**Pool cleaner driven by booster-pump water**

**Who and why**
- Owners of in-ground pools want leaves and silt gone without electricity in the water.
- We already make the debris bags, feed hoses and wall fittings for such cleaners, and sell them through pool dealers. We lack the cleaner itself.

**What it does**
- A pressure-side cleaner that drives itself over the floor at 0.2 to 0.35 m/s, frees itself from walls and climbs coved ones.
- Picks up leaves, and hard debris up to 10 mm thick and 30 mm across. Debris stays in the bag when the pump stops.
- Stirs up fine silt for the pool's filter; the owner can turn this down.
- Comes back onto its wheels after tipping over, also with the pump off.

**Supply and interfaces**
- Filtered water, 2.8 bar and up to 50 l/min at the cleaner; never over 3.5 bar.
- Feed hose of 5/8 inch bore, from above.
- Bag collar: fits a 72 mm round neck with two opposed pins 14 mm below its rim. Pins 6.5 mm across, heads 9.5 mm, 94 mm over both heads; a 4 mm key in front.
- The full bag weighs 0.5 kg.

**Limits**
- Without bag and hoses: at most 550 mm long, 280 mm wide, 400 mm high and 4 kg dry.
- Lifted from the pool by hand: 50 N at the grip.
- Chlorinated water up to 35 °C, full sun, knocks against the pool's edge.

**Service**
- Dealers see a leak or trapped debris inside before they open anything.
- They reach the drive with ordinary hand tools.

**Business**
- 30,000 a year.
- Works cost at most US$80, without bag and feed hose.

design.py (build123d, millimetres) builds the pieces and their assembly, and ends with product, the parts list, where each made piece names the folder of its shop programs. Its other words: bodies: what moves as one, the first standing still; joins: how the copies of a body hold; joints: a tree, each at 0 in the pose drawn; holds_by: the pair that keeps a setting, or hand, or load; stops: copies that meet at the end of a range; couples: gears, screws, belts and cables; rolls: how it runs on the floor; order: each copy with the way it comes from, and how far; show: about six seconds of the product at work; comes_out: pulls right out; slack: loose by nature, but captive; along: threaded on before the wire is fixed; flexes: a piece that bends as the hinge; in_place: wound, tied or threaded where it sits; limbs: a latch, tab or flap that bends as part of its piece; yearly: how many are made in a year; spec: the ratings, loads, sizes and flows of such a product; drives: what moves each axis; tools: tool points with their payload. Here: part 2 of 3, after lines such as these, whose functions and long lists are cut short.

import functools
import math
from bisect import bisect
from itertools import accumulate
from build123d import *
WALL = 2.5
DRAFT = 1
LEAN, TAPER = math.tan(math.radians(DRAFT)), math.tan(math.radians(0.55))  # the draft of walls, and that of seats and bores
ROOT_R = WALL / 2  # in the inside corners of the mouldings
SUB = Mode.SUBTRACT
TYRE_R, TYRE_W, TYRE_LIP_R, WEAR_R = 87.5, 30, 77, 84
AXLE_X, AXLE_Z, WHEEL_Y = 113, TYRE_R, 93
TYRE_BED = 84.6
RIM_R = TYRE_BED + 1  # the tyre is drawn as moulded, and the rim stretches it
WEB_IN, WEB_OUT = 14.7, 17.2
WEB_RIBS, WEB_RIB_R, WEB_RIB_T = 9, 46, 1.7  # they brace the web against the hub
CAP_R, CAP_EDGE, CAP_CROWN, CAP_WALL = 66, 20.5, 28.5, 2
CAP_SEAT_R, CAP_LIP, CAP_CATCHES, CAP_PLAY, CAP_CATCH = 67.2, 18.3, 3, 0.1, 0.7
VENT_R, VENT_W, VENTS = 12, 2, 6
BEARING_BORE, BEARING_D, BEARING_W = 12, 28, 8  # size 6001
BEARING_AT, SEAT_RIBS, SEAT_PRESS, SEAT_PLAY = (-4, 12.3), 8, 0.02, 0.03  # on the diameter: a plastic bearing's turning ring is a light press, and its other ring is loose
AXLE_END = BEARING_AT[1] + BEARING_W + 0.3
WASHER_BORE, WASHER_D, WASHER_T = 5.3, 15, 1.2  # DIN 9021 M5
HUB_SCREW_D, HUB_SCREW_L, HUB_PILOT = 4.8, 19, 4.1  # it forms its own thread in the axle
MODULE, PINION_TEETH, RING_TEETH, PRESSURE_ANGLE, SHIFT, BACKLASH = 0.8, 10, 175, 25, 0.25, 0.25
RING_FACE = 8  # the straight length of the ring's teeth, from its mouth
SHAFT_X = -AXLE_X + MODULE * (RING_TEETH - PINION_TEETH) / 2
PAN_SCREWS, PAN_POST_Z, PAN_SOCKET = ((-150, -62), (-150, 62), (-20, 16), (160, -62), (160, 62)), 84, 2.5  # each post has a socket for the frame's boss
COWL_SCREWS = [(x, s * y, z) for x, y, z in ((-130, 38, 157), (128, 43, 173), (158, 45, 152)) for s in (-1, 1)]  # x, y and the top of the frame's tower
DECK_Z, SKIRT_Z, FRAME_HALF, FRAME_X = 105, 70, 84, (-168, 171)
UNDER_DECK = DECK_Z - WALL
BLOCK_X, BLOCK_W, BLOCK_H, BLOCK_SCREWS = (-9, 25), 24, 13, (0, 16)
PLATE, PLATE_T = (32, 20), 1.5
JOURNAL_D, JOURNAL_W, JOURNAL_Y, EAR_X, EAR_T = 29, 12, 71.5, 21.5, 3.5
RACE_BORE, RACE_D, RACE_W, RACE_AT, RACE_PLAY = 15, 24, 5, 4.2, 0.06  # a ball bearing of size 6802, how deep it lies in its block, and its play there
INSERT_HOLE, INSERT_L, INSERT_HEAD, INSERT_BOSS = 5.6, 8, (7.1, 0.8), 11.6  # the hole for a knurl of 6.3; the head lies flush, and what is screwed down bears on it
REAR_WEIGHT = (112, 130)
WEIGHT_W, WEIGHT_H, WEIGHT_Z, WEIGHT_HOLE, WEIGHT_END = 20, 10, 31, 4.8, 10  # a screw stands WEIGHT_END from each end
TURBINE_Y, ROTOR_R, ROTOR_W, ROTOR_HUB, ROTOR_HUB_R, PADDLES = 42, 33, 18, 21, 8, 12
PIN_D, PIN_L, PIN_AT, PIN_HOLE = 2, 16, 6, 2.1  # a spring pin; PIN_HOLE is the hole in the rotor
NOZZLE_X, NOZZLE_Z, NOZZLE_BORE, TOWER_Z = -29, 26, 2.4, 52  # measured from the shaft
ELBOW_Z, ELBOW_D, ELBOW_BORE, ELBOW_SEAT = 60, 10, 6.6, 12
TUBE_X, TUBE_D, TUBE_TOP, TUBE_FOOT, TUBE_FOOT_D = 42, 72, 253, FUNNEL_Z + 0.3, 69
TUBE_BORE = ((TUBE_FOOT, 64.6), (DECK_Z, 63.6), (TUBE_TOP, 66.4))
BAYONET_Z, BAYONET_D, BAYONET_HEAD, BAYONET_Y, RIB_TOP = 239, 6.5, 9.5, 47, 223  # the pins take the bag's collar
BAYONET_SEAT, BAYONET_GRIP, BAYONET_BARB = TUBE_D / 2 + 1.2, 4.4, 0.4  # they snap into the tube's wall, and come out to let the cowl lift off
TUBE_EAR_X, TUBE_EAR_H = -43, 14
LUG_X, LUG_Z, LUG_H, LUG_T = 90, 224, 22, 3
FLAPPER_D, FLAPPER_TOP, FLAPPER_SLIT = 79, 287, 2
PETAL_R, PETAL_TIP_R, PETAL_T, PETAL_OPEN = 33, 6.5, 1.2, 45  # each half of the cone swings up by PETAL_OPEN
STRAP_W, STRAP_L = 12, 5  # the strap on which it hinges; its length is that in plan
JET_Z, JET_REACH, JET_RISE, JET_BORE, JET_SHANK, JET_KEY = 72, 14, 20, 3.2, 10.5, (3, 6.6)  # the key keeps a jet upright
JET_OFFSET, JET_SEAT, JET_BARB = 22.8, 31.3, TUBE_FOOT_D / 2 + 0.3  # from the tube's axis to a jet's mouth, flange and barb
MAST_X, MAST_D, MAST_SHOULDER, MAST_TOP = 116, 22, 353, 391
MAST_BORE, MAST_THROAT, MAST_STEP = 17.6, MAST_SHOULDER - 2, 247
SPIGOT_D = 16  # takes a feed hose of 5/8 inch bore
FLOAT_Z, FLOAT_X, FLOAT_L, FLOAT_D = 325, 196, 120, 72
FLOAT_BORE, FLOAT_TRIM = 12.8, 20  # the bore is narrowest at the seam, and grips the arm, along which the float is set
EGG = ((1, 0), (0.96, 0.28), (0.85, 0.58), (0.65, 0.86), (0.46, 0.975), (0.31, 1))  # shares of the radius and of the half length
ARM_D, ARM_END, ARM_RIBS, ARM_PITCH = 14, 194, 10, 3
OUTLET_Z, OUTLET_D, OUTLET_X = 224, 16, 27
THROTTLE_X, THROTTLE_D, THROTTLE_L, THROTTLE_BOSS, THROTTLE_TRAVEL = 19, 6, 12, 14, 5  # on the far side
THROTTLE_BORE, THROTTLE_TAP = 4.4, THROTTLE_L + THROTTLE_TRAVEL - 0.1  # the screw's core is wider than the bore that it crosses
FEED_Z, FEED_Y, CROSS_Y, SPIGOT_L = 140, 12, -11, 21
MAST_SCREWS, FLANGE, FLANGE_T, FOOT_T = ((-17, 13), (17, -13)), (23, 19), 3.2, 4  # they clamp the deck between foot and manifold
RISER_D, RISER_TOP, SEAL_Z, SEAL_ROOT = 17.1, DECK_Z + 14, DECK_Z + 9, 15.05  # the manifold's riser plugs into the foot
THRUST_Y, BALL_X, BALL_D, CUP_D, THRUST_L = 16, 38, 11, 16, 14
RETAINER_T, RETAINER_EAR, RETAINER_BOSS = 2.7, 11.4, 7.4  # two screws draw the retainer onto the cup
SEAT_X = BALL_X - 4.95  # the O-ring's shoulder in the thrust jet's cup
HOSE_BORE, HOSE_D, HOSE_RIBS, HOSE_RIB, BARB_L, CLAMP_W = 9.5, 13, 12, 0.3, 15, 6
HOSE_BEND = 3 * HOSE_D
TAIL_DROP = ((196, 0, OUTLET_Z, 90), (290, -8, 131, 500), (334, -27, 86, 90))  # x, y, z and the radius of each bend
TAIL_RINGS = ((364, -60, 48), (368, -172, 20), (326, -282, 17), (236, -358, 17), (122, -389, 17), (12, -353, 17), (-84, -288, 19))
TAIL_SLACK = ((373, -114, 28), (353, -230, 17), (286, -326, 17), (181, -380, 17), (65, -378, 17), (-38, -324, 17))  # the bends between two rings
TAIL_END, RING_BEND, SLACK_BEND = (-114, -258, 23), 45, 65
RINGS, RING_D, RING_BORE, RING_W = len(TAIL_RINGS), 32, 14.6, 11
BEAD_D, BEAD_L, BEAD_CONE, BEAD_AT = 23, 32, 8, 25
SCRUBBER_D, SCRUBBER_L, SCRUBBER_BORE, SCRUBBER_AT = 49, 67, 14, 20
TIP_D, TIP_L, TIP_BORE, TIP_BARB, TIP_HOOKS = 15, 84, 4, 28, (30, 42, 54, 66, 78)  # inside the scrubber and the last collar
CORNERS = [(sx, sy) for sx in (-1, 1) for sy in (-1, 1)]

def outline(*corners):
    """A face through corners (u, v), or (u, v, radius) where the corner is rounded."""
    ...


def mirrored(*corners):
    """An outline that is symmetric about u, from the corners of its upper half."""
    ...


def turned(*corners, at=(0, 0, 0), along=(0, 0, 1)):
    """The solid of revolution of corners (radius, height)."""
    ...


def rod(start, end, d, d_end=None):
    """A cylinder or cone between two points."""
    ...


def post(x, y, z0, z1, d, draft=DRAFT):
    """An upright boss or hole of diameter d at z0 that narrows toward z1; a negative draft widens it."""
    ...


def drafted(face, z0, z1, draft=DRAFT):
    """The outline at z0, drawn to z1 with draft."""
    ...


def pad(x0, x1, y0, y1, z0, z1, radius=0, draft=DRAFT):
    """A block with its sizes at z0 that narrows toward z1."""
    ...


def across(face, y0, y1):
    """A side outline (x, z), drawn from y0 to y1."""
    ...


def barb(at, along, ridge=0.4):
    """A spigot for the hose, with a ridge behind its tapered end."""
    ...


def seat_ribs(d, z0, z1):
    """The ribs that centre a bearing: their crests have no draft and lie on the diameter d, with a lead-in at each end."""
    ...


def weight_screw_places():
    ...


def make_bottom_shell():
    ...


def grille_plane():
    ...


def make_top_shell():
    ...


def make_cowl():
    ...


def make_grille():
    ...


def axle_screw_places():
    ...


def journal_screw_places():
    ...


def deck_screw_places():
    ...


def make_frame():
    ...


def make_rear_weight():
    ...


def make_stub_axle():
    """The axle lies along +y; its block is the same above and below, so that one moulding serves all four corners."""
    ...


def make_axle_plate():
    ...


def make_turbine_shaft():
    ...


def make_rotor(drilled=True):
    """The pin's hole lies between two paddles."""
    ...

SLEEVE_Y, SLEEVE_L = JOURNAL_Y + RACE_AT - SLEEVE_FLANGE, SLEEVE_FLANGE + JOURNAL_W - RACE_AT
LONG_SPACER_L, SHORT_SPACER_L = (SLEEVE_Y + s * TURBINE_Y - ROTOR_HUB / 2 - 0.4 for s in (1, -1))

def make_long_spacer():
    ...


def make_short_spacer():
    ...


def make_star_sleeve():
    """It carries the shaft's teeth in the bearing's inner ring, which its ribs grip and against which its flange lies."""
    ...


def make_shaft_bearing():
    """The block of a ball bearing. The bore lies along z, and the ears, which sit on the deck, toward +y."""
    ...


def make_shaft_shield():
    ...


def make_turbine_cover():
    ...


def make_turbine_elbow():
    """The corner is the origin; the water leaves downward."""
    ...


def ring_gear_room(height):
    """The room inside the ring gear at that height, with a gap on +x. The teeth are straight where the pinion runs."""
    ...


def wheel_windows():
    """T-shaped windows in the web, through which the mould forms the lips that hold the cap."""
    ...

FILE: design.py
def make_wheel():
    low, high, seat = WALL, TYRE_W - WALL, BEARING_D / 2 + 0.1
    mouth = seat + (BEARING_W - 0.4) * TAPER
    inner, outer = BEARING_AT[0] + BEARING_W, BEARING_AT[1]
    hub_in, hub_out, ledge = BEARING_AT[0], outer + BEARING_W, CAP_LIP + 1.4
    with BuildPart() as wheel:
        revolve(Plane.XZ * outline(
            (RIM_R, low), (RIM_R - 0.25, high, 1), (76.3, high, 0.8), (74.8, 23, 6), (71.5, ledge, 3), (CAP_SEAT_R, ledge), (CAP_SEAT_R - 0.05, WEB_OUT), (seat + 2.6, WEB_OUT, 1.2),
            (seat + 2.5, hub_out), (mouth + 0.4, hub_out), (mouth, hub_out - 0.4), (seat, outer), (seat - 1.45, outer), (seat - 1.6, inner + 1), (seat - 1.6, inner), (seat, inner), (mouth, hub_in + 0.4),
            (mouth + 0.4, hub_in), (seat + 2.4, hub_in), (seat + 2.7, WEB_IN, 1.2), (68, WEB_IN), (68, low), (73.2, low), (73.4, 18), (76.8, 21.8), (78.3, high - 2.3, ROOT_R),
            (RIM_R - 2.5, high - 2.3, ROOT_R), (RIM_R - 2.2, low)), Axis.Z)
        add(seat_ribs(BEARING_D - SEAT_PRESS, hub_in + 0.6, hub_out - 0.6))
        side = across(outline((seat + 1.5, WEB_IN + 1), (seat + 1.5, 0), (seat + 4, 0), (WEB_RIB_R, WEB_IN - 0.6), (WEB_RIB_R, WEB_IN + 1)), -2, 2)
        brace = side & pad(0, WEB_RIB_R + 1, -WEB_RIB_T / 2, WEB_RIB_T / 2, WEB_IN + 1, -1, draft=0.6)
        add([Rot(0, 0, 360 * (k + 0.5) / WEB_RIBS) * brace for k in range(WEB_RIBS)])
        tip = CAP_R + CAP_PLAY
        lip = turned((tip, CAP_LIP), (CAP_SEAT_R + 0.5, CAP_LIP), (CAP_SEAT_R + 0.5, ledge), (tip + CAP_CATCH, ledge), (tip, CAP_LIP + 0.3)) & pad(60, 70, -11, 11, 0, 30, draft=0)
        add([Rot(0, 0, 360 * k / CAP_CATCHES) * lip for k in range(CAP_CATCHES)])
        add(wheel_windows(), mode=SUB)
        add(Solid.make_loft([ring_gear_room(z) for z in (low - 1, low + RING_FACE, WEB_IN)], ruled=True) - post(0, 0, 0, 30, 130, 0), mode=SUB)
    return wheel.part


def make_tyre():
    side = lambda z, s: [(TYRE_LIP_R, z, 0.8), (WEAR_R - 0.5, z), (WEAR_R, z + s * 0.5), (WEAR_R + 0.5, z), (TYRE_R, z, 2)]
    with BuildPart() as tyre:
        revolve(Plane.XZ * outline(*side(0, 1), *side(TYRE_W, -1)[::-1], (TYRE_LIP_R, TYRE_W - WALL), (TYRE_BED, TYRE_W - WALL, 0.8), (TYRE_BED, WALL), (TYRE_LIP_R, WALL)), Axis.Z)
    return tyre.part


def make_wheel_cap():
    inner_r, bead, under_lip = CAP_R - CAP_WALL - 0.2, CAP_R + CAP_PLAY + CAP_CATCH, CAP_LIP - CAP_PLAY
    with BuildPart() as cap:
        with BuildSketch(Plane.XZ):
            with BuildLine():
                Polyline((inner_r, CAP_EDGE - 1.6), (inner_r + 0.1, WEB_OUT), (bead - 0.4, WEB_OUT), (bead, WEB_OUT + 0.6), (bead, under_lip), (CAP_R, under_lip), (CAP_R - 0.2, CAP_EDGE))
                TangentArc((0, CAP_CROWN), (CAP_R - 0.2, CAP_EDGE), tangent=(1, 0))
                Line((0, CAP_CROWN), (0, CAP_CROWN - CAP_WALL))
                TangentArc((0, CAP_CROWN - CAP_WALL), (inner_r, CAP_EDGE - 1.6), tangent=(1, 0))
            make_face()
        revolve(axis=Axis.Z)
        with BuildSketch(Plane.XY.offset(CAP_EDGE)):
            with PolarLocations(0, VENTS):
                SlotArc(Edge.make_circle(VENT_R, start_angle=13, end_angle=47), VENT_W)
        extrude(amount=10, mode=SUB)
        add(pad(CAP_R - 2.6, CAP_R + 2, -4, 4, WEB_OUT - 1, CAP_EDGE + 2, draft=-DRAFT), mode=SUB)  # a notch to prise it off
    return cap.part


# ---------------------------------------------------------------- vacuum tube, mast and manifold


def tube_bore():
    return turned((0, TUBE_FOOT), *((d / 2, z) for z, d in TUBE_BORE), (0, TUBE_TOP))


def jet_shank(x0, x1, play=0):
    """A jet's keyed shank, or with play its hole in the tube. It lies on the x axis."""
    (width, reach), r = JET_KEY, JET_SHANK / 2 + play
    return rod((x0, 0, 0), (x1, 0, 0), 2 * r) + Plane.YZ * pad(-width / 2 - play, width / 2 + play, -reach - play, 0, x0, x1, draft=0)


def bayonet_holes():
    return [rod((0, s * (TUBE_D / 2 - 5), BAYONET_Z), (0, s * (BAYONET_SEAT + 1), BAYONET_Z), BAYONET_D + 0.1, BAYONET_D + 0.25) for s in (-1, 1)]


def make_vacuum_tube():
    """The origin lies on the floor, under the tube's axis."""
    r, foot, lug, half = TUBE_D / 2, TUBE_FOOT_D / 2, LUG_X - TUBE_X, LUG_H / 2
    with BuildPart() as tube:
        revolve(Plane.XZ * outline((0, TUBE_FOOT), (foot - 0.5, TUBE_FOOT), (foot, TUBE_FOOT + 0.8), (foot, DECK_Z), (r + 1.5, DECK_Z), (r + 1.5, DECK_Z + 2.2), (r - 1, DECK_Z + 3), (r, 200),
                                   (r, TUBE_TOP - 2.5), (r + 0.7, TUBE_TOP - 2.5), (r + 0.7, TUBE_TOP - 1.2), (r, TUBE_TOP), (0, TUBE_TOP)), Axis.Z)
        rib = drafted(mirrored((r - 1.5, 3.2), (r + 1, 0.7)), 190, RIB_TOP, 0)
        add([Rot(0, 0, angle) * rib for angle in range(45, 360, 45)])
        add(Plane.XZ * pad(r - 2, r + 4, 190, LUG_Z, 0, LUG_T - 0.5, 1))  # a web under the lug
        for s in (-1, 1):
            add(turned((0, r - 2), (6.5, r - 2), (6.2, BAYONET_SEAT), (0, BAYONET_SEAT), at=(0, 0, BAYONET_Z), along=(0, s, 0)))
            add(Plane.XZ * pad(-r - 8, 1 - r, BAYONET_Z - 1, BAYONET_Z + 8, 0, s * 2))  # keys the bag's collar
            add(Plane.XZ * pad(r - 3, lug + 11, LUG_Z + s * (half - 1) - 1, LUG_Z + s * (half - 1) + 1, 1, 8) & drafted(outline((r - 4, 0), (lug + 12, 0), (lug + 11, -LUG_T - 1), (r - 4, -9)), 200, 250, 0))
        add([post(TUBE_EAR_X, 0, DECK_Z, DECK_Z + TUBE_EAR_H, 8.8), pad(TUBE_EAR_X, 2 - r, -1.2, 1.2, DECK_Z, DECK_Z + TUBE_EAR_H - 0.5, draft=0)])
        add(Plane.XZ * pad(r - 2, lug + 11.2, LUG_Z - half - 0.2, LUG_Z + half + 0.2, 0, LUG_T, 1))
        add([tube_bore(), *bayonet_holes()], mode=SUB)
        add(rod((lug, 1, LUG_Z), (lug, -LUG_T - 1, LUG_Z), 4.5), mode=SUB)
        add(post(TUBE_EAR_X, 0, DECK_Z, DECK_Z + TUBE_EAR_H - 2, 3.4, 0.5), mode=SUB)
        add(Pos(0, 0, JET_Z) * jet_shank(-r, r, 0.15), mode=SUB)
    return tube.part


def bayonet_bore():
    return post(0, 0, -BAYONET_GRIP - 2, BAYONET_Y - BAYONET_SEAT - 2, 3.6)


def make_bayonet_pin():
    """The origin lies on its seat. Its split end is pinched from inside the tube to take it out.
    Each leg's barb is the shank's own round, set off to that side, so that it passes the hole once the legs close."""
    r, head, top, tip = BAYONET_D / 2, BAYONET_HEAD / 2, BAYONET_Y - BAYONET_SEAT, -BAYONET_GRIP - 2
    with BuildPart() as pin:
        revolve(Plane.XZ * outline((0, -BAYONET_GRIP), (r, -BAYONET_GRIP), (r, 0), (head, 0), (head, 1.4), (r, 2.8), (r, top - 3), (head, top - 2.4), (head, top, 0.8), (0, top)), Axis.Z)
        for s in (-1, 1):
            add(turned((0, tip), (r - 0.8, tip), (r, -BAYONET_GRIP - 0.4), (r, -BAYONET_GRIP), (0, -BAYONET_GRIP), at=(s * BAYONET_BARB, 0, 0)))
        add(bayonet_bore(), mode=SUB)
        for s in (-1, 1):
            add(Plane.XZ * pad(-0.7, 0.7, tip - 1, 1, 0, s * (head + 1), 0.6, -DRAFT), mode=SUB)
    return pin.part


def jet_passage():
    return rod((JET_BARB - JET_SEAT + BARB_L, 0, 0), (2.5 - JET_REACH, 0, 0), 6.4, 5.6)


def make_vacuum_jet(drilled=True):
    """The flange's seat is the origin, and the barb points to +x. The flange and the end of the hose hold it in the tube's wall."""
    wall, x = JET_BARB - JET_SEAT, JET_OFFSET - JET_SEAT
    with BuildPart() as jet:
        add(turned((0, -JET_REACH), (5, -JET_REACH, 3), (5, -2), (7, -2), (7, 0), (0, 0), along=(1, 0, 0)))
        add([jet_shank(0, wall), barb((wall, 0, 0), (1, 0, 0))])
        add(rod((x, 0, 0), (x, 0, JET_RISE), 8.6, 6))
        add(jet_passage(), mode=SUB)
        add(post(x, 0, JET_RISE, 0, *((JET_BORE, 0) if drilled else (JET_BORE - 0.3, 0.6))), mode=SUB)
    return jet.part


def make_flapper():
    """The origin lies in the tube's rim, over which its skirt is stretched. The cone is two petals, each cut free of the ring but for one narrow strap.
    A strap bends with 1.1 N mm a radian, and the pressure turns its petal with 0.047 N mm a pascal: 20 Pa open it fully, of the 1400 that the jets can raise."""
    r, out, top = TUBE_D / 2, FLAPPER_D / 2, FLAPPER_TOP - TUBE_TOP
    foot, rim = r - 0.6, 2
    wall = PETAL_T * math.hypot(1, (foot - PETAL_TIP_R) / (top - rim))
    with BuildPart() as flapper:
        revolve(Plane.XZ * outline((r - 0.4, -4.5), (out - 0.4, -4.5, 1.5), (out, -1), (out - 0.3, rim, 2.4), (foot, rim), (PETAL_TIP_R, top), (PETAL_TIP_R - wall, top), (foot - wall, rim),
                                   (foot - wall, 0), (r + 0.6, 0), (r + 0.6, -2.6), (r - 0.6, -2.6)), Axis.Z)
        with BuildSketch(Plane.XY.offset(rim)):
            Circle(r)
            Circle(PETAL_R, mode=SUB)
            Rectangle(FLAPPER_SLIT, 2 * PETAL_R + 1)
            with GridLocations(2 * PETAL_R - STRAP_L, STRAP_W + 1.2, 2, 2):
                SlotOverall(STRAP_L + 1.2, 1.2)
            Rectangle(FLAPPER_D, STRAP_W, mode=SUB)
            Rectangle(FLAPPER_SLIT, STRAP_W)
        extrude(amount=top, mode=SUB)
    return flapper.part


def mast_bore():
    r, cone = MAST_BORE / 2, MAST_THROAT - 3
    return turned((0, DECK_Z), (r + 0.6, DECK_Z), (r, DECK_Z + 1.5), (r - (cone - DECK_Z) * TAPER, cone), (5.5, MAST_THROAT), (5.9, MAST_TOP), (0, MAST_TOP))


def feed_passage():
    """From the mast's bore to the turbine's hose."""
    return rod((0, FEED_Y + BARB_L, FEED_Z), (0, 6, FEED_Z), 7.2, 6.7)


def make_feed_mast(tapped=True):
    """The origin lies on the floor, under the mast's axis."""
    r, spigot, lug, half, flange = MAST_D / 2, SPIGOT_D / 2, LUG_X - MAST_X, LUG_H / 2, DECK_Z + FOOT_T
    arm, shoulder, end = ARM_D / 2, FLOAT_X - FLOAT_L / 2 - MAST_X, ARM_END - MAST_X
    ribs = [(arm - depth, end - ARM_PITCH * (k + share)) for k in range(ARM_RIBS, 0, -1) for depth, share in ((0, 0), (0.7, -0.2), (0.7, -0.5), (0, -0.8))]
    throttle = lambda depth: (THROTTLE_X, THROTTLE_BOSS - depth, OUTLET_Z)
    with BuildPart() as mast:
        add([Plane.XZ * pad(-FLANGE[0], FLANGE[0], DECK_Z - FOOT_T, flange, 0, s * FLANGE[1], 1, 0.55) for s in (-1, 1)])
        split(bisect_by=Plane.XY.offset(DECK_Z), keep=Keep.TOP)
        revolve(Plane.XZ * outline((0, DECK_Z), (r + 2, DECK_Z), (r + 2, flange + 0.2), (r, flange + 3), (r, MAST_STEP), (r - 0.2, MAST_STEP + 0.2), (r - 0.2, MAST_SHOULDER - 0.4, 1),
                                   (spigot, MAST_SHOULDER), (spigot, MAST_TOP - 17), (spigot - 0.4, MAST_TOP - 16.5), (spigot - 0.4, MAST_TOP - 5), (spigot + 0.3, MAST_TOP - 4),
                                   (spigot - 0.5, MAST_TOP), (0, MAST_TOP)), Axis.Z)
        add([rod((0, 0, FEED_Z), (0, FEED_Y, FEED_Z), 12, 11.6), barb((0, FEED_Y, FEED_Z), (0, 1, 0))])
        add(turned((0, 0), (8.2, 0), (8.2, shoulder), (arm, shoulder), *ribs, (arm - 1, end), (0, end), at=(0, 0, FLOAT_Z), along=(1, 0, 0)))
        web = Pos(0, FLOAT_Z) * mirrored((r - 2, 22), (r + 2, 8.6, 6), (shoulder - 0.5, 7.4))
        for s in (-1, 1):
            add(across(web, 0, s * 1.5))
            rib = Plane.XZ * pad(lug - 7.8, 3 - r, LUG_Z + s * (half - 1.2) - 1, LUG_Z + s * (half - 1.2) + 1, -1, -10)
            add(rib & drafted(outline((lug - 9, 0), (-4, 0), (-4, 9), (lug, 7), (lug - 9, LUG_T + 1)), 200, 250, 0))
        add(turned((0, 0), (OUTLET_D / 2, 0), (OUTLET_D / 2, OUTLET_X - 0.5), (HOSE_BORE / 2, OUTLET_X), (0, OUTLET_X), at=(0, 0, OUTLET_Z), along=(1, 0, 0)))
        add([barb((OUTLET_X, 0, OUTLET_Z), (1, 0, 0)), rod(throttle(THROTTLE_BOSS), throttle(0), 13, 12.6)])
        add(Plane.XZ * pad(lug - 8, 2 - r, LUG_Z - half, LUG_Z + half, 0, -LUG_T, 1))
        add([mast_bore(), feed_passage()], mode=SUB)
        add([post(x, y, DECK_Z, flange + 1, 4.5, 0) for x, y in MAST_SCREWS], mode=SUB)
        add(rod((end, 0, FLOAT_Z), (r - 1, 0, FLOAT_Z), 8, 6.8), mode=SUB)
        add(turned((0, 5), (THROTTLE_BORE / 2 - 0.2, 5), (THROTTLE_BORE / 2, THROTTLE_X + 4), (3.3, OUTLET_X), (3.5, OUTLET_X + BARB_L), (0, OUTLET_X + BARB_L), at=(0, 0, OUTLET_Z), along=(1, 0, 0)), mode=SUB)
        if tapped:
            add([rod(throttle(0), throttle(THROTTLE_TAP), THROTTLE_D), rod(throttle(0), throttle(THROTTLE_TAP + 1.7), THROTTLE_D - 1)], mode=SUB)
        else:
            add(rod(throttle(0), throttle(THROTTLE_BOSS), THROTTLE_D - 1.1, THROTTLE_D - 2.4), mode=SUB)
        add(rod((lug, -1, LUG_Z), (lug, LUG_T + 1, LUG_Z), 4.5), mode=SUB)
    return mast.part


def make_float():
    """An egg of rigid closed-cell foam, which can't flood. The origin lies in the seam that its mould leaves."""
    r, pole, bore = FLOAT_D / 2, FLOAT_L / 2, FLOAT_BORE / 2
    mouth = bore + pole * TAPER
    with BuildPart() as egg:
        with BuildSketch(Plane.XZ):
            with BuildLine():
                side = Spline(*((r * a, 0.5 + (pole - 0.5) * b) for a, b in EGG), tangents=((-0.025, 1), (-1, 0.1)))
                Polyline(side @ 1, (mouth + 0.5, pole), (mouth, pole - 0.5), (bore, 0), (r + 0.2, 0), (r + 0.15, 0.5), side @ 0)
            make_face()
        revolve(axis=Axis.Z)
        mirror(about=Plane.XY)
    return egg.part


def manifold_passages():
    """The riser, the cross passage, and the bores toward the rear vacuum jet and the thrust jet."""
    return (post(0, 0, RISER_TOP - JET_Z, -2, 11.2, 0.6),
            rod((0, CROSS_Y - BARB_L, 0), (0, THRUST_Y, 0), 7.2, 6.3),
            rod((-SPIGOT_L, 0, 0), (0, 0, 0), 6.2, 5.7),
            turned((0, -3.4), (3.7, -3.4), (4.1, SEAT_X), (BALL_D / 2 + 0.1, SEAT_X), (BALL_D / 2 + 0.3, BALL_X + 0.5), (0, BALL_X + 0.5), at=(0, THRUST_Y, 0), along=(1, 0, 0)))


def retainer_screw_places():
    """Their y and z on the manifold, above and below the thrust jet."""
    return [(THRUST_Y, s * RETAINER_EAR) for s in (-1, 1)]


def make_manifold():
    """The origin is the crossing of its passages, under the mast. Its inside is."""
    deck, seal, top = UNDER_DECK - JET_Z, SEAL_Z - JET_Z, RISER_TOP - JET_Z
    r, root, cup, face = RISER_D / 2, SEAL_ROOT / 2, CUP_D / 2, BALL_X + 0.5
    low, high = deck - FLANGE_T + 0.15, deck - 0.15
    flare = ((r, low, ROOT_R), (r + 2, low), (r + 2, high), (r, high, ROOT_R))  # into both faces of the flange
    with BuildPart() as manifold:
        revolve(Plane.XZ * outline((0, -6), (r, -6, 3), *flare, (r, seal - 1.1), (root, seal - 1.05), (root, seal + 1.05), (r, seal + 1.1), (r, top - 1), (r - 0.6, top), (0, top)), Axis.Z)
        add([Plane.YZ * pad(-FLANGE[1], FLANGE[1], deck - FLANGE_T, deck, 0, s * FLANGE[0], 1, 0.55) for s in (-1, 1)])
        add([rod((0, CROSS_Y, 0), (0, THRUST_Y, 0), 11.4), barb((0, CROSS_Y, 0), (0, -1, 0))])
        add(turned((0, 0), (4.95, 0), (4.75, SPIGOT_L - 1), (4.3, SPIGOT_L), (0, SPIGOT_L), along=(-1, 0, 0)))
        add(turned((0, -6), (cup + 0.2, -6, 3), (cup + 0.28, 0), (0, 0), at=(0, THRUST_Y, 0), along=(1, 0, 0)))
        for x, cup_r in ((0, cup + 0.28), (face, cup - 0.1)):
            with BuildSketch(Plane.YZ.offset(x)) as section:
                with Locations((THRUST_Y, 0)):
                    Circle(cup_r)
                with Locations(*retainer_screw_places()):
                    Circle(RETAINER_BOSS / 2 + (face - x) * TAPER)
                fillet(section.vertices().filter_by(lambda corner: 1 < abs(corner.Y) < RETAINER_EAR - 1), 0.8)
        loft(ruled=True)
        for y, z in retainer_screw_places():
            add(turned((0, 0), (2, 0), (1.7, face - 11), (1.35, face - 10), (1.45, face), (0, face), at=(0, y, z), along=(1, 0, 0)), mode=SUB)
        for passage in manifold_passages():
            add(passage, mode=SUB)
        add([post(x, y, deck + 1, deck - 5, 4.5, 0) for x, y in MAST_SCREWS], mode=SUB)
    return manifold.part


def make_thrust_jet():
    with BuildPart() as jet:
        Sphere(BALL_D / 2)
        add(rod((0, 0, 0), (0, 0, THRUST_L), 6.8, 6.4))
        add(rod((0, 0, -BALL_D), (0, 0, THRUST_L), 4.2, 3.2), mode=SUB)
    return jet.part


def make_thrust_retainer():
    """The ball's centre is the origin. It lies on the cup's face, and presses the ball into its O-ring."""
    ball, top = BALL_D / 2, 0.5 + RETAINER_T
    seat = [(math.sqrt(ball**2 - z**2) + play, z) for z, play in ((2.6, 0.08), (1.7, 0.13), (0.8, 0.13))]
    with BuildPart() as retainer:
        with BuildSketch(Plane.XY.offset(0.5)):
            Circle(CUP_D / 2 + 1)
            SlotCenterToCenter(2 * RETAINER_EAR, RETAINER_BOSS + 1)
            with GridLocations(2 * RETAINER_EAR, 0, 2, 1):
                Circle(2, mode=SUB)
        extrude(amount=RETAINER_T)
        add(turned((0, top), (5.6, top), (seat[0][0], 2.75), *seat, (seat[2][0] + 0.1, 0.5), (0, 0.5)), mode=SUB)
    return retainer.part


# ---------------------------------------------------------------- hoses and tail


def hose_path(start, *bends, end):
    """Straight runs joined by bends (x, y, z, radius)."""
    return FilletPolyline(start, *(bend[:3] for bend in bends), end, radius=[bend[3] for bend in bends]).wire()


def square_to(point, way):
    """A place with z along the way and x as nearly upright as can be."""
    return Plane(point, x_dir=way.cross(Vector(0, 0, 1)).cross(way), z_dir=way).location


def on_hose(path, length):
    """The place so far along a hose; a negative length counts from the end."""
    share = length / path.length % 1
    return square_to(path @ share, path % share)


def hose(path):
    """A length of the hose, with round ribs along it."""
    crest = lambda k: Vector(HOSE_D / 2 - HOSE_RIB * math.sin(k * math.pi / 2) ** 2, 0).rotate(Axis.Z, 180 * k / HOSE_RIBS)
    with BuildPart() as tube:
        with BuildSketch(on_hose(path, 0)):
            with BuildLine():
                for k in range(2 * HOSE_RIBS):
                    ThreePointArc(*(crest(k + step) for step in (-0.5, 0, 0.5)))
            make_face()
            Circle(HOSE_BORE / 2, mode=SUB)
        sweep(path=path)
    return tube.part


TURBINE_PATH = hose_path((MAST_X, FEED_Y, FEED_Z), (MAST_X, 67, FEED_Z, HOSE_BEND), (30, 64, 143, 160), (-30, TURBINE_Y, AXLE_Z + ELBOW_Z, 100),
                         end=(SHAFT_X + NOZZLE_X + 8, TURBINE_Y, AXLE_Z + ELBOW_Z))
FRONT_JET_PATH = hose_path((MAST_X, CROSS_Y, JET_Z), (MAST_X, -66, JET_Z, HOSE_BEND), (50, -71, 32, 60), (-48, -71, 32, HOSE_BEND), (-48, 0, JET_Z, HOSE_BEND),
                           end=(TUBE_X - JET_BARB, 0, JET_Z))
REAR_JET_PATH = Wire(Line((MAST_X - 9, 0, JET_Z), (TUBE_X + JET_BARB, 0, JET_Z)).edges())
TAIL_BENDS = [*TAIL_DROP, *(bend for ring, slack in zip(TAIL_RINGS, TAIL_SLACK) for bend in ((*ring, RING_BEND), (*slack, SLACK_BEND))), (*TAIL_RINGS[-1], RING_BEND)]
SWEEP_PATH = hose_path((MAST_X + OUTLET_X, 0, OUTLET_Z), *TAIL_BENDS, end=TAIL_END)
RING_AT = [SWEEP_PATH.param_at_point(SWEEP_PATH.closest_points(ring)[0]) * SWEEP_PATH.length for ring in TAIL_RINGS]
TIP_WAY = SWEEP_PATH % 1


def make_turbine_hose():
    return hose(TURBINE_PATH)


def make_front_jet_hose():
    return hose(FRONT_JET_PATH)


def make_rear_jet_hose():
    return hose(REAR_JET_PATH)


def make_sweep_hose():
    return hose(SWEEP_PATH)


def make_hose_clamp():
    r = HOSE_D / 2
    with BuildPart() as clamp:
        with BuildSketch():
            Circle(r + 1.6)
            add(outline((r - 1, -4.5), (r + 5.5, -4, 1), (r + 5, -1.5), (r + 3, -1), (r + 3, 1.5), (r + 4.5, 2), (r + 4.5, 4, 0.8), (r - 1, 4.5)))
            Circle(r - 0.2, mode=SUB)
        extrude(amount=CLAMP_W / 2, both=True)
    return clamp.part


def make_hose_collar():
    r, half, bore = BEAD_D / 2, BEAD_L / 2, HOSE_D / 2 - HOSE_RIB
    end = bore + 1
    with BuildPart() as bead:
        revolve(Plane.XZ * outline((bore, 0), (bore + 0.15, half), (end, half), (r - 0.15, half - BEAD_CONE), (r, 0), (r - 0.15, BEAD_CONE - half), (end, -half), (bore + 0.15, -half)), Axis.Z)
    return bead.part


def make_wear_ring():
    r, bore, half, groove = RING_D / 2, RING_BORE / 2, RING_W / 2, RING_D / 2 - 4.6
    side = [(bore + 0.1, half - 0.8, 1.5), (groove - 0.8, half - 0.2), (groove - 0.6, 1), (groove + 0.6, 1), (groove + 0.8, half), (r - 0.1, half - 0.3, 3.6)]  # cored
    with BuildPart() as ring:
        revolve(Plane.XZ * mirrored((bore, 0), *side, (r, 0)), Axis.Z)
    return ring.part


def make_tail_nozzle():
    """Its barb points to -z, and the last collar squeezes the hose onto it. Its hooks sink into the scrubber and keep it on."""
    r, stem, neck = TIP_D / 2, HOSE_BORE / 2, SCRUBBER_AT + 4
    ridges = [corner for z in (4 - TIP_BARB, -12) for corner in ((stem - 0.2, z - 4), (stem + 0.4, z), (stem, z))]
    hooks = [corner for z in TIP_HOOKS for corner in ((stem, z - 0.2), (r + 2, z), (r + 2, z + 0.8), (stem, z + 4))]
    with BuildPart() as tip:
        revolve(Plane.XZ * outline((0, -TIP_BARB), *ridges, (stem, -0.1), (r, 0), (r, neck - 2), (stem, neck + 1), *hooks, (stem - 1, TIP_L), (0, TIP_L)), Axis.Z)
        add(post(0, 0, TIP_L, -TIP_BARB, TIP_BORE, -0.65), mode=SUB)
    return tip.part


def make_scrubber():
    with BuildPart() as foam:
        with BuildSketch():
            Circle(SCRUBBER_D / 2)
            Circle(SCRUBBER_BORE / 2, mode=SUB)
        extrude(amount=SCRUBBER_L)
    return foam.part


# ---------------------------------------------------------------- standard parts


def pan_screw(d, length, head_d, head_h, point):
    """A pan head with a cross recess, for ISO 7045 and for screws that form their own thread."""
    r, head = d / 2, head_d / 2
    tip = (0.1 * d, -length) if point > 1 else (r - point, -length)
    with BuildPart() as screw:
        revolve(Plane.XZ * outline((0, -length), tip, (r, point - length), (r, 0), (head, 0), (head, head_h, head_h / 2), (0, head_h)), Axis.Z)
        for angle in (0, 90):
            add(Rot(0, 0, angle) * across(outline((-0.55 * d, head_h), (0.55 * d, head_h), (0.15 * d, 0.3 * head_h), (-0.15 * d, 0.3 * head_h)), -0.12 * d, 0.12 * d), mode=SUB)
    return screw.part


def make_machine_screw(length):
    return pan_screw(4, length, 8, 3.1, 0.5)


def make_small_screw():
    return pan_screw(3.5, 9.5, 6.6, 2.9, 2.8)


def make_hub_screw():
    return pan_screw(HUB_SCREW_D, HUB_SCREW_L, 9.1, 4, 3.8)


def make_shell_screw(length):
    return pan_screw(4.2, length, 8, 3.5, 3.4)


def ring(bore, outside, z0, z1):
    with BuildPart() as part:
        revolve(Plane.XZ * outline((bore / 2, z0), (outside / 2, z0), (outside / 2, z1), (bore / 2, z1)), Axis.Z)
    return part.part

def bearing_rings(bore, outside, width):
    balls = (bore + outside) / 2
    return ring(bore, balls - 0.1, 0, width), ring(balls + 0.1, outside, 0, width)


def make_insert():
    # Its knurl of 6.3 melts into the wall of the hole, and is drawn only a little over the hole's size
    r, (head, deep) = INSERT_HOLE / 2 + 0.04, INSERT_HEAD
    with BuildPart() as insert:
        revolve(Plane.XZ * outline((2, 0), (head / 2, 0), (head / 2, -deep), (r, -deep), (r, 1 - INSERT_L), (r - 0.15, -INSERT_L), (2, -INSERT_L)), Axis.Z)
    return insert.part


def make_lock_nut():
    with BuildPart() as nut:
        with BuildSketch():
            RegularPolygon(3.5, 6, major_radius=False)
        extrude(amount=3.2)
        add(rod((0, 0, 3.2), (0, 0, 5), 6.6, 5.6))
        Hole(2)
    return nut.part


def make_o_ring(bore, cord):
    with BuildPart() as seal:
        Torus((bore + cord) / 2, cord / 2)
    return seal.part


def make_rotor_pin():
    """A slotted spring pin, 2.3 across when free, drawn as its hole shuts it."""
    r, bore = PIN_D / 2 + 0.03, PIN_D / 2 - 0.4
    with BuildPart() as pin:
        revolve(Plane.XZ * outline((bore, 0), (r - 0.2, 0), (r, 0.4), (r, PIN_L - 0.4), (r - 0.2, PIN_L), (bore, PIN_L)), Axis.Z, 350)
    return pin.part


def make_throttle_screw():
    r = THROTTLE_D / 2
    with BuildPart() as screw:
        revolve(Plane.XZ * outline((0, -THROTTLE_L), (r - 0.6, -THROTTLE_L), (r, 0.6 - THROTTLE_L), (r, 0), (0, 0)), Axis.Z)
        with BuildSketch():
            RegularPolygon(1.5, 6, major_radius=False)
        extrude(amount=-4.5, mode=SUB)
    return screw.part


def outward(x, y, z, side):
    """A place whose z points to the left (side -1) or to the right (side 1)."""
    return Pos(x, y, z) * Rot(-90 * side, 0, 0)


WHEELS = [outward(sx * AXLE_X, sy * WHEEL_Y, AXLE_Z, sy) for sx, sy in CORNERS]
SHAFT = outward(SHAFT_X, 0, AXLE_Z, 1)
TURBINE = Pos(SHAFT_X, TURBINE_Y, AXLE_Z)
BALL = Pos(MAST_X + BALL_X, THRUST_Y, JET_Z) * Rot(0, 90, 0)
TIP = square_to(TAIL_END, TIP_WAY)
UP = Rot(180, 0, 0)

if __name__ == "__main__":
    wheel, tyre, cap, axle, plate = make_wheel(), make_tyre(), make_wheel_cap(), make_stub_axle(), make_axle_plate()
    hub_screw, journal, sleeve, jet = make_hub_screw(), make_shaft_bearing(), make_star_sleeve(), make_vacuum_jet()
    bead, wear_ring, clamp = make_hose_collar(), make_wear_ring(), make_hose_clamp()
    inner_ring, outer_ring = bearing_rings(BEARING_BORE, BEARING_D, BEARING_W)
    inner_race, outer_race = bearing_rings(RACE_BORE, RACE_D, RACE_W)
    insert, washer, bayonet_pin, weight_screw = make_insert(), ring(WASHER_BORE, WASHER_D, 0, WASHER_T), make_bayonet_pin(), make_shell_screw(19)
    long_screw, mast_screw, short_screw = (make_machine_screw(length) for length in (20, 16, 12))
    cowl_screw, shell_screw, small_screw, nut = make_shell_screw(16), make_shell_screw(13), make_small_screw(), make_lock_nut()
    block_top, block_foot = AXLE_Z + BLOCK_H / 2, AXLE_Z - BLOCK_H / 2
    assembly = Compound(children=[
        Location() * make_frame(),  # Frame-1
        Location() * make_bottom_shell(),  # Bottom shell-1
        Location() * make_top_shell(),  # Top shell-1
        Location() * make_cowl(),  # Cowl-1
        grille_plane().location * make_grille(),  # Grille-1
        Pos(REAR_WEIGHT[0], 0, WEIGHT_Z) * make_rear_weight(),  # Rear weight-1
        *[Pos(sx * AXLE_X, sy * FRAME_HALF, AXLE_Z) * Rot(90 - 90 * sy, 90 + 90 * sx, 0) * axle for sx, sy in CORNERS],  # Stub axle
        *[Pos(sx * (AXLE_X - sum(BLOCK_SCREWS) / 2), sy * (FRAME_HALF - BLOCK_W / 2), block_top) * plate for sx, sy in CORNERS],  # Axle plate
        SHAFT * make_turbine_shaft(),  # Turbine shaft-1
        SHAFT * Pos(0, 0, TURBINE_Y) * Rot(0, 0, -180 / PADDLES) * make_rotor(),  # Turbine rotor-1
        SHAFT * Pos(-PIN_L / 2, 0, TURBINE_Y + PIN_AT) * Rot(0, 90, 0) * make_rotor_pin(),  # Rotor pin-1
        SHAFT * Pos(0, 0, 0.2 - SLEEVE_Y) * make_long_spacer(),  # Long spacer-1
        SHAFT * Pos(0, 0, SLEEVE_Y - 0.2 - SHORT_SPACER_L) * make_short_spacer(),  # Short spacer-1
        *[outward(SHAFT_X, s * SLEEVE_Y, AXLE_Z, s) * sleeve for s in (-1, 1)],  # Star sleeve
        *[outward(SHAFT_X, s * JOURNAL_Y, AXLE_Z, s) * Rot(0, 0, 90 + 90 * s) * journal for s in (-1, 1)],  # Shaft bearing
        *[outward(SHAFT_X, s * (JOURNAL_Y + RACE_AT), AXLE_Z, s) * inner_race for s in (-1, 1)],  # Shaft inner ring
        *[outward(SHAFT_X, s * (JOURNAL_Y + RACE_AT), AXLE_Z, s) * outer_race for s in (-1, 1)],  # Shaft outer ring
        Pos(SHAFT_X, 0, DECK_Z) * make_shaft_shield(),  # Shaft shield-1
        TURBINE * make_turbine_cover(),  # Turbine cover-1
        TURBINE * Pos(NOZZLE_X, 0, ELBOW_Z) * make_turbine_elbow(),  # Turbine elbow-1
        *[place * wheel for place in WHEELS],  # Wheel
        *[place * tyre for place in WHEELS],  # Tyre
        *[place * Rot(0, 0, angle) * cap for place, angle in zip(WHEELS, (180, 180, 140, 220))],  # Wheel cap
        *[place * Pos(0, 0, at) * inner_ring for place in WHEELS for at in BEARING_AT],  # Bearing inner ring
        *[place * Pos(0, 0, at) * outer_ring for place in WHEELS for at in BEARING_AT],  # Bearing outer ring
        *[place * Pos(0, 0, AXLE_END) * washer for place in WHEELS],  # Hub washer
        *[place * Pos(0, 0, AXLE_END + WASHER_T) * hub_screw for place in WHEELS],  # Hub screw
        Pos(TUBE_X, 0, 0) * make_vacuum_tube(),  # Vacuum tube-1
        *[Pos(TUBE_X + s * JET_SEAT, 0, JET_Z) * Rot(0, 0, 90 - 90 * s) * jet for s in (-1, 1)],  # Vacuum jet
        *[outward(TUBE_X, s * BAYONET_SEAT, BAYONET_Z, s) * Rot(0, 0, 90) * bayonet_pin for s in (-1, 1)],  # Bayonet pin
        Pos(TUBE_X, 0, TUBE_TOP) * make_flapper(),  # Flapper-1
        Pos(MAST_X, 0, 0) * make_feed_mast(),  # Feed mast-1
        Pos(MAST_X, 0, SEAL_Z) * make_o_ring(15, 1.5),  # Mast seal-1
        outward(MAST_X + THROTTLE_X, THROTTLE_BOSS, OUTLET_Z, 1) * make_throttle_screw(),  # Throttle screw-1
        Pos(FLOAT_X, 0, FLOAT_Z) * Rot(0, 90, 0) * make_float(),  # Float-1
        Pos(MAST_X, 0, JET_Z) * make_manifold(),  # Manifold-1
        BALL * make_thrust_jet(),  # Thrust jet-1
        BALL * make_thrust_retainer(),  # Thrust retainer-1
        BALL * Pos(0, 0, SEAT_X - BALL_X + 0.8) * make_o_ring(7, 2),  # Thrust seal-1
        Location() * make_turbine_hose(),  # Turbine hose-1
        Location() * make_front_jet_hose(),  # Front jet hose-1
        Location() * make_rear_jet_hose(),  # Rear jet hose-1
        Location() * make_sweep_hose(),  # Sweep hose-1
        *[on_hose(path, at) * clamp for path in (TURBINE_PATH, FRONT_JET_PATH, REAR_JET_PATH) for at in (6, -6)],  # Hose clamp
        on_hose(SWEEP_PATH, 7) * Rot(0, 0, -15) * clamp,  # Hose clamp-7
        *[on_hose(SWEEP_PATH, at + s * BEAD_AT) * bead for at in RING_AT for s in (-1, 1)],  # Hose collar
        *[on_hose(SWEEP_PATH, at) * wear_ring for at in RING_AT],  # Wear ring
        TIP * make_tail_nozzle(),  # Tail nozzle-1
        TIP * Pos(0, 0, SCRUBBER_AT) * make_scrubber(),  # Scrubber-1
        *[Pos(x, y, block_foot) * insert for x, y in axle_screw_places()],  # Insert
        *[Pos(x, y, DECK_Z) * insert for x, y in journal_screw_places()],  # Insert
        *[Pos(x, y, block_top + PLATE_T) * long_screw for x, y in axle_screw_places()],  # Axle screw
        *[Pos(x, y, DECK_Z + EAR_T) * short_screw for x, y in journal_screw_places()],  # Machine screw
        *[Pos(x, y, WEIGHT_Z + WEIGHT_H) * weight_screw for x, y in weight_screw_places()],  # Weight screw
        outward(LUG_X, LUG_T, LUG_Z, 1) * short_screw,  # Machine screw-5
        outward(LUG_X, -LUG_T, LUG_Z, -1) * ring(4.3, 9, 0, 0.8),  # Lug washer-1
        outward(LUG_X, -LUG_T - 0.8, LUG_Z, -1) * nut,  # Lock nut-1
        *[Pos(MAST_X + x, y, DECK_Z + FOOT_T - (abs(y) - 3) * TAPER) * mast_screw for x, y in MAST_SCREWS],  # Mast screw
        *[Pos(MAST_X + x, y, UNDER_DECK - FLANGE_T + (abs(x) - 3) * TAPER) * UP * nut for x, y in MAST_SCREWS],  # Lock nut
        *[Pos(x, y, DECK_Z + 2) * small_screw for x, y in deck_screw_places()],  # Small screw
        *[BALL * Pos(s * RETAINER_EAR, 0, 0.5 + RETAINER_T) * small_screw for s in (-1, 1)],  # Small screw
        *[Pos(x, y, z - WALL) * UP * cowl_screw for x, y, z in COWL_SCREWS],  # Cowl screw
        *[Pos(x, y, PAN_POST_Z - WALL) * UP * shell_screw for x, y in PAN_SCREWS],  # Shell screw
        Pos(TUBE_X + TUBE_EAR_X, 0, UNDER_DECK) * UP * shell_screw,  # Shell screw-6
    ])


def made(material, finish, **more):
    return {"material": material, "finish": finish, **more}


def bought(name, material=None, finish=None, **more):
    return {"bought": name, **({"material": material} if material else {}), **({"finish": finish} if finish else {}), **more}


def thread(male, d, pitch, start, end):
    return [{"male": male, "d": d, "pitch": pitch, "from": list(start), "to": list(end)}]


def copies(name, *numbers):
    return [f"{name}-{n}" for n in numbers]


def put(names, way=(0, 0, 1), travel=60):
    return {"put": [names] if isinstance(names, str) else names, "from": list(way), "travel": travel}


def cut_hose(path):
    return bought(f"ribbed pool hose {HOSE_BORE} x {HOSE_D}, 8 bar, {path.length / 1000:.2f} m", "TPU", "#939598 plastic", tube=HOSE_D)


def wheel_group(k):
    """Wheel k, counted from 1, with its bearings and tyre."""
    side = CORNERS[k - 1][1]
    bearing = lambda n: [f"Bearing inner ring-{n}", f"Bearing outer ring-{n}"]
    return {"group": f"wheel {k}", "steps": [{"put": [f"Wheel-{k}"]}, put(bearing(2 * k - 1), (0, -side, 0), 20), put(bearing(2 * k), (0, side, 0), 20), put(f"Tyre-{k}", (0, side, 0), 35)]}


def each_side(*names, travel=30):
    """Steps that put the left copies (1 and 3) and then the right ones (2 and 4) of each name."""
    return [put(copies(name, *numbers), (0, side, 0), travel) for name in names for side, numbers in ((-1, (1, 3)), (1, (2, 4)))]


def water(out, bore, **valve):
    """A passage from the mast's spigot to one of the jets."""
    return {"of": "water", "bar": BAR, "in": [MAST_X, 0, MAST_TOP - 2], "out": list(out), "bore": bore, **valve}


def petal(name, side):
    """The front (-1) or rear (1) half of the flapper's cone, which swings up on its strap."""
    xs = sorted((0, side * (PETAL_R + 0.1)))
    return {"name": name, "of": "Flapper-1", "box": [[xs[0], -PETAL_R - 0.5, 2.5], [xs[1], PETAL_R + 0.5, FLAPPER_TOP - TUBE_TOP + 1]], "at": [TUBE_X + side * PETAL_R, 0, TUBE_TOP + 3.5],
            "axis": [0, side, 0], "range": [0, PETAL_OPEN]}


def threaded(name):
    return {"put": [name], "in_place": "threaded"}


GREY, DARK, BLACK, WHITE, STEEL = "#96989b plastic", "#4b4c4f plastic", "#1c1c1e plastic", "#e9e9e4 plastic", "stainless steel"
PLASTIC_BEARING, SHAFT_RACE = (f"plastic ball bearing {size}, acetal rings, glass balls" for size in (6001, 6802))
PETALS = {"front petal": -1, "rear petal": 1}
WHEEL_NAMES = ("front left wheel", "front right wheel", "rear left wheel", "rear right wheel")
RING_NAMES = [f"wear ring {k + 1}" for k in range(RINGS)]
DOWN, LEFT, RIGHT, AHEAD, BEHIND = (0, 0, -1), (0, -1, 0), (0, 1, 0), (-1, 0, 0), (1, 0, 0)
RATIO = PINION_TEETH / RING_TEETH
WHEEL_RPM, BAR, MOST_BAR = 30, 2.8, 3.5

PIECES = {
    "Frame": made("ABS", GREY),
    "Bottom shell": made("PC", "#35383e plastic"),
    "Top shell": made("PC", "#35383e plastic"),
    "Cowl": made("ASA", DARK),
    "Grille": made("stainless steel 316", STEEL),
    "Rear weight": made("brass C360", "brass"),
    "Stub axle": made("PBT-GF30", BLACK),
    "Axle plate": made("stainless steel 316", STEEL),
    "Turbine shaft": made("stainless steel 316", STEEL),
    "Turbine rotor": made("acetal (POM)", WHITE),
    "Long spacer": made("acetal (POM)", WHITE),
    "Short spacer": made("acetal (POM)", WHITE),
    "Star sleeve": made("acetal (POM)", WHITE),
    "Shaft bearing": made("acetal (POM)", WHITE),
    "Shaft shield": made("ABS", WHITE),
    "Turbine cover": made("ABS", GREY),
    "Turbine elbow": made("ABS", GREY),
    "Wheel": made("acetal (POM)", GREY),
    "Tyre": made("TPU", "#a2a3a5 rubber"),
    "Wheel cap": made("ASA", GREY),
    "Vacuum tube": made("ASA", GREY),
    "Bayonet pin": made("acetal (POM)", GREY),
    "Vacuum jet": made("ASA", WHITE),
    "Flapper": made("rubber EPDM", "#66676a rubber"),
    "Feed mast": made("ASA", GREY, threads=thread(False, THROTTLE_D, 1, (THROTTLE_X, THROTTLE_BOSS, OUTLET_Z), (THROTTLE_X, THROTTLE_BOSS - THROTTLE_TAP, OUTLET_Z))),
    "Float": made("foam", "#a9acaf plastic"),  # closed-cell polyethylene foam with a moulded skin
    "Manifold": made("ASA", GREY),
    "Thrust jet": made("acetal (POM)", GREY),
    "Thrust retainer": made("ASA", DARK),
    "Hose collar": made("HDPE", "#9d9fa2 plastic"),
    "Wear ring": made("PA6", "#8c8e91 plastic"),
    "Tail nozzle": made("PA6", GREY),
    "Scrubber": made("foam", "#383637 foam"),
}

product = {
    "name": "Pressure-side pool cleaner",
    "yearly": 30000,
    "pieces": {
        **{name: {"folder": name.lower().replace(" ", "_"), **piece} for name, piece in PIECES.items()},
        "Bearing inner ring": bought(PLASTIC_BEARING, "acetal (POM)", WHITE, grams=1.3),
        "Bearing outer ring": bought(PLASTIC_BEARING, "acetal (POM)", WHITE, grams=4.2),
        "Shaft inner ring": bought(SHAFT_RACE, "acetal (POM)", WHITE, grams=0.6),
        "Shaft outer ring": bought(SHAFT_RACE, "acetal (POM)", WHITE, grams=1.2),
        "Hub washer": bought("nylon washer DIN 9021 M5", "PA6", WHITE),
        "Hub screw": bought("TAPPING 4.8x19", "stainless steel 316", STEEL),
        "Rotor pin": bought("slotted spring pin ISO 8752 2 x 16", "stainless spring steel 301"),
        "Throttle screw": bought("ISO4026 M6x12", "stainless steel 316", STEEL),  # with a nylon patch that locks it and seals its thread
        "Mast seal": bought("ORING 15x1.5", "rubber EPDM"),
        "Thrust seal": bought("ORING 7x2", "rubber EPDM"),
        "Turbine hose": cut_hose(TURBINE_PATH),
        "Front jet hose": cut_hose(FRONT_JET_PATH),
        "Rear jet hose": cut_hose(REAR_JET_PATH),
        "Sweep hose": cut_hose(SWEEP_PATH),
        "Hose clamp": bought("nylon ratchet hose clip, 12 to 13.5", "PA6", BLACK, flexible=True),
        "Insert": bought("headed brass heat-set insert M4 x 8, knurl 6.3, for a hole of 5.6", "brass C360", "brass", threads=thread(False, 4, 0.7, (0, 0, 0), (0, 0, -INSERT_L))),
        "Axle screw": bought("ISO7045 M4x20", "stainless steel 316", STEEL),
        "Machine screw": bought("ISO7045 M4x12", "stainless steel 316", STEEL),
        "Mast screw": bought("ISO7045 M4x16", "stainless steel 316", STEEL),
        "Lock nut": bought("ISO10511 M4", "stainless steel 316", STEEL),
        "Lug washer": bought("ISO7089 M4", "stainless steel 316", STEEL),
        "Weight screw": bought("TAPPING 4.2x19", "stainless steel 316", STEEL),
        "Small screw": bought("TAPPING 3.5x9.5", "stainless steel 316", STEEL),
        "Cowl screw": bought("TAPPING 4.2x16", "stainless steel 316", STEEL),
        "Shell screw": bought("TAPPING 4.2x13", "stainless steel 316", STEEL),
    },
    "bodies": {
        "frame": ["Frame-1"],
        "turbine": ["Turbine shaft-1", "Turbine rotor-1", "Rotor pin-1", "Long spacer-1", "Short spacer-1", *copies("Star sleeve", 1, 2), *copies("Shaft inner ring", 1, 2)],
        **{name: [f"Wheel-{k}", f"Tyre-{k}", f"Wheel cap-{k}", *copies("Bearing outer ring", 2 * k - 1, 2 * k)] for k, name in enumerate(WHEEL_NAMES, 1)},
        "thrust jet": ["Thrust jet-1"],
        "throttle": ["Throttle screw-1"],
        "float": ["Float-1"],
        "tail": ["Sweep hose-1", "Hose clamp-7", "Tail nozzle-1", "Scrubber-1", *copies("Hose collar", *range(1, 2 * RINGS + 1))],
        **{name: [f"Wear ring-{k}"] for k, name in enumerate(RING_NAMES, 1)},
    },
    "joins": [
        *[[f"Insert-{k}", "Frame-1", "press"] for k in range(1, 13)],  # melted in
        ["Rotor pin-1", "Turbine shaft-1", "press"],
        ["Turbine elbow-1", "Turbine cover-1", "glue"],  # solvent cement
        *[[f"Tyre-{k}", f"Wheel-{k}", "press"] for k in range(1, 5)],
        *[[f"Wheel cap-{k}", f"Wheel-{k}", "snap"] for k in range(1, 5)],
        *[[f"Bearing outer ring-{k}", f"Wheel-{(k + 1) // 2}", "press"] for k in range(1, 9)],
        ["Flapper-1", "Vacuum tube-1", "snap"],
        *[[f"Shaft inner ring-{k}", f"Star sleeve-{k}", "press"] for k in (1, 2)],
        *[[f"Bayonet pin-{k}", "Vacuum tube-1", "snap"] for k in (1, 2)],
        *[[f"{a} hose-1", f"{b}-{n}", "press"] for a, b, n in (("Turbine", "Feed mast", 1), ("Turbine", "Turbine elbow", 1), ("Front jet", "Manifold", 1), ("Front jet", "Vacuum jet", 1),
                                                              ("Rear jet", "Manifold", 1), ("Rear jet", "Vacuum jet", 2), ("Sweep", "Feed mast", 1), ("Sweep", "Tail nozzle", 1))],
        *[[f"Hose clamp-{k}", f"{name} hose-1", "clamp"] for k, name in enumerate(("Turbine", "Turbine", "Front jet", "Front jet", "Rear jet", "Rear jet", "Sweep"), 1)],
        *[[f"Hose collar-{k}", "Sweep hose-1", "press"] for k in range(1, 2 * RINGS + 1)],
        ["Scrubber-1", "Tail nozzle-1", "press"],
    ],
    "joints": [
        {"name": "turbine", "type": "hinge", "on": "frame", "moves": "turbine", "at": [SHAFT_X, 0, AXLE_Z], "axis": LEFT},
        *[{"name": name, "type": "hinge", "on": "frame", "moves": name, "at": place.position, "axis": LEFT} for name, place in zip(WHEEL_NAMES, WHEELS)],
        {"name": "thrust jet", "type": "ball", "on": "frame", "moves": "thrust jet", "at": BALL.position, "axis": BEHIND, "range": [-20, 20], "holds_by": ["Thrust seal-1", "Thrust jet-1"]},
        {"name": "throttle", "type": "screw", "on": "frame", "moves": "throttle", "at": [MAST_X + THROTTLE_X, THROTTLE_BOSS, OUTLET_Z], "axis": LEFT, "pitch": 1, "range": [0, 360 * THROTTLE_TRAVEL]},
        {"name": "float", "type": "slide", "on": "frame", "moves": "float", "at": [FLOAT_X, 0, FLOAT_Z], "axis": BEHIND, "range": [0, FLOAT_L / 2], "comes_out": True,
         "holds_by": ["Float-1", "Feed mast-1"]},
        {"name": "sweep", "type": "hinge", "on": "frame", "moves": "tail", "at": [MAST_X + OUTLET_X + BARB_L, 0, OUTLET_Z], "axis": [0, 0, 1], "range": [-10, 90], "flexes": "Sweep hose-1",
         "holds_by": "load"},
        *[{"name": name, "type": "hinge", "on": "tail", "moves": name, "at": (place := Plane(on_hose(SWEEP_PATH, at))).origin, "axis": place.z_dir, "slack": True} for name, at in zip(RING_NAMES, RING_AT)],
    ],
    "limbs": [petal(name, side) for name, side in PETALS.items()],
    "stops": [{"joint": "throttle", "at": 360 * THROTTLE_TRAVEL, "between": ["Throttle screw-1", "Feed mast-1"]}, {"joint": "float", "at": 0, "between": ["Float-1", "Feed mast-1"]}],
    "couples": [{"follows": WHEEL_NAMES[k], "drive": "turbine", "ratio": RATIO, "between": [f"Wheel-{k + 1}", "Turbine shaft-1"]} for k in (0, 1)],
    # Turbine: 6 litres a minute. The drag of the paddles in the outlet holds the wheels at their speed, and the tyres slip before it stalls. It gives its rated torque at half speed.
    # Vacuum jets: 8 litres a minute each draw 130 up the tube, at 0.7 m/s. Thrust jet: 9 litres a minute, 3 N. Tail: 11 litres a minute and 2.7 N, down to none.
    # Under water the head weighs 6.1 N: 4.7 on the front wheels and 1.4 on the rear. The water that leaves the tube adds 1.7 N at most, which isn't counted.
    # The float lifts 2.8 N at a height of 325, and the rest sinks with 8.9 N at 82. Together they act under the floor, so that the cleaner rights itself from its side.
    "drives": [{"joint": "turbine", "by": ["Turbine cover-1", "Turbine rotor-1"], "rated": 0.04, "peak": 0.05, "speed": round(6 * WHEEL_RPM / RATIO)}],
    "tools": [{"on": "Vacuum tube-1", "at": [TUBE_X, 0, TUBE_TOP], "payload_kg": 0.5}],
    "rolls": {"along": AHEAD, "wheels": [[name, f"Tyre-{k}"] for k, name in enumerate(WHEEL_NAMES, 1)], "driven_by": WHEEL_NAMES[0]},
    "order": [
        {"put": ["Frame-1"]},
        put(copies("Insert", *range(1, 13)), travel=40),
        *[{"group": f"sleeve {k}", "steps": [{"put": [f"Star sleeve-{k}"]}, put([f"Shaft inner ring-{k}", f"Shaft outer ring-{k}"], way, 20)]} for k, way in ((1, LEFT), (2, RIGHT))],
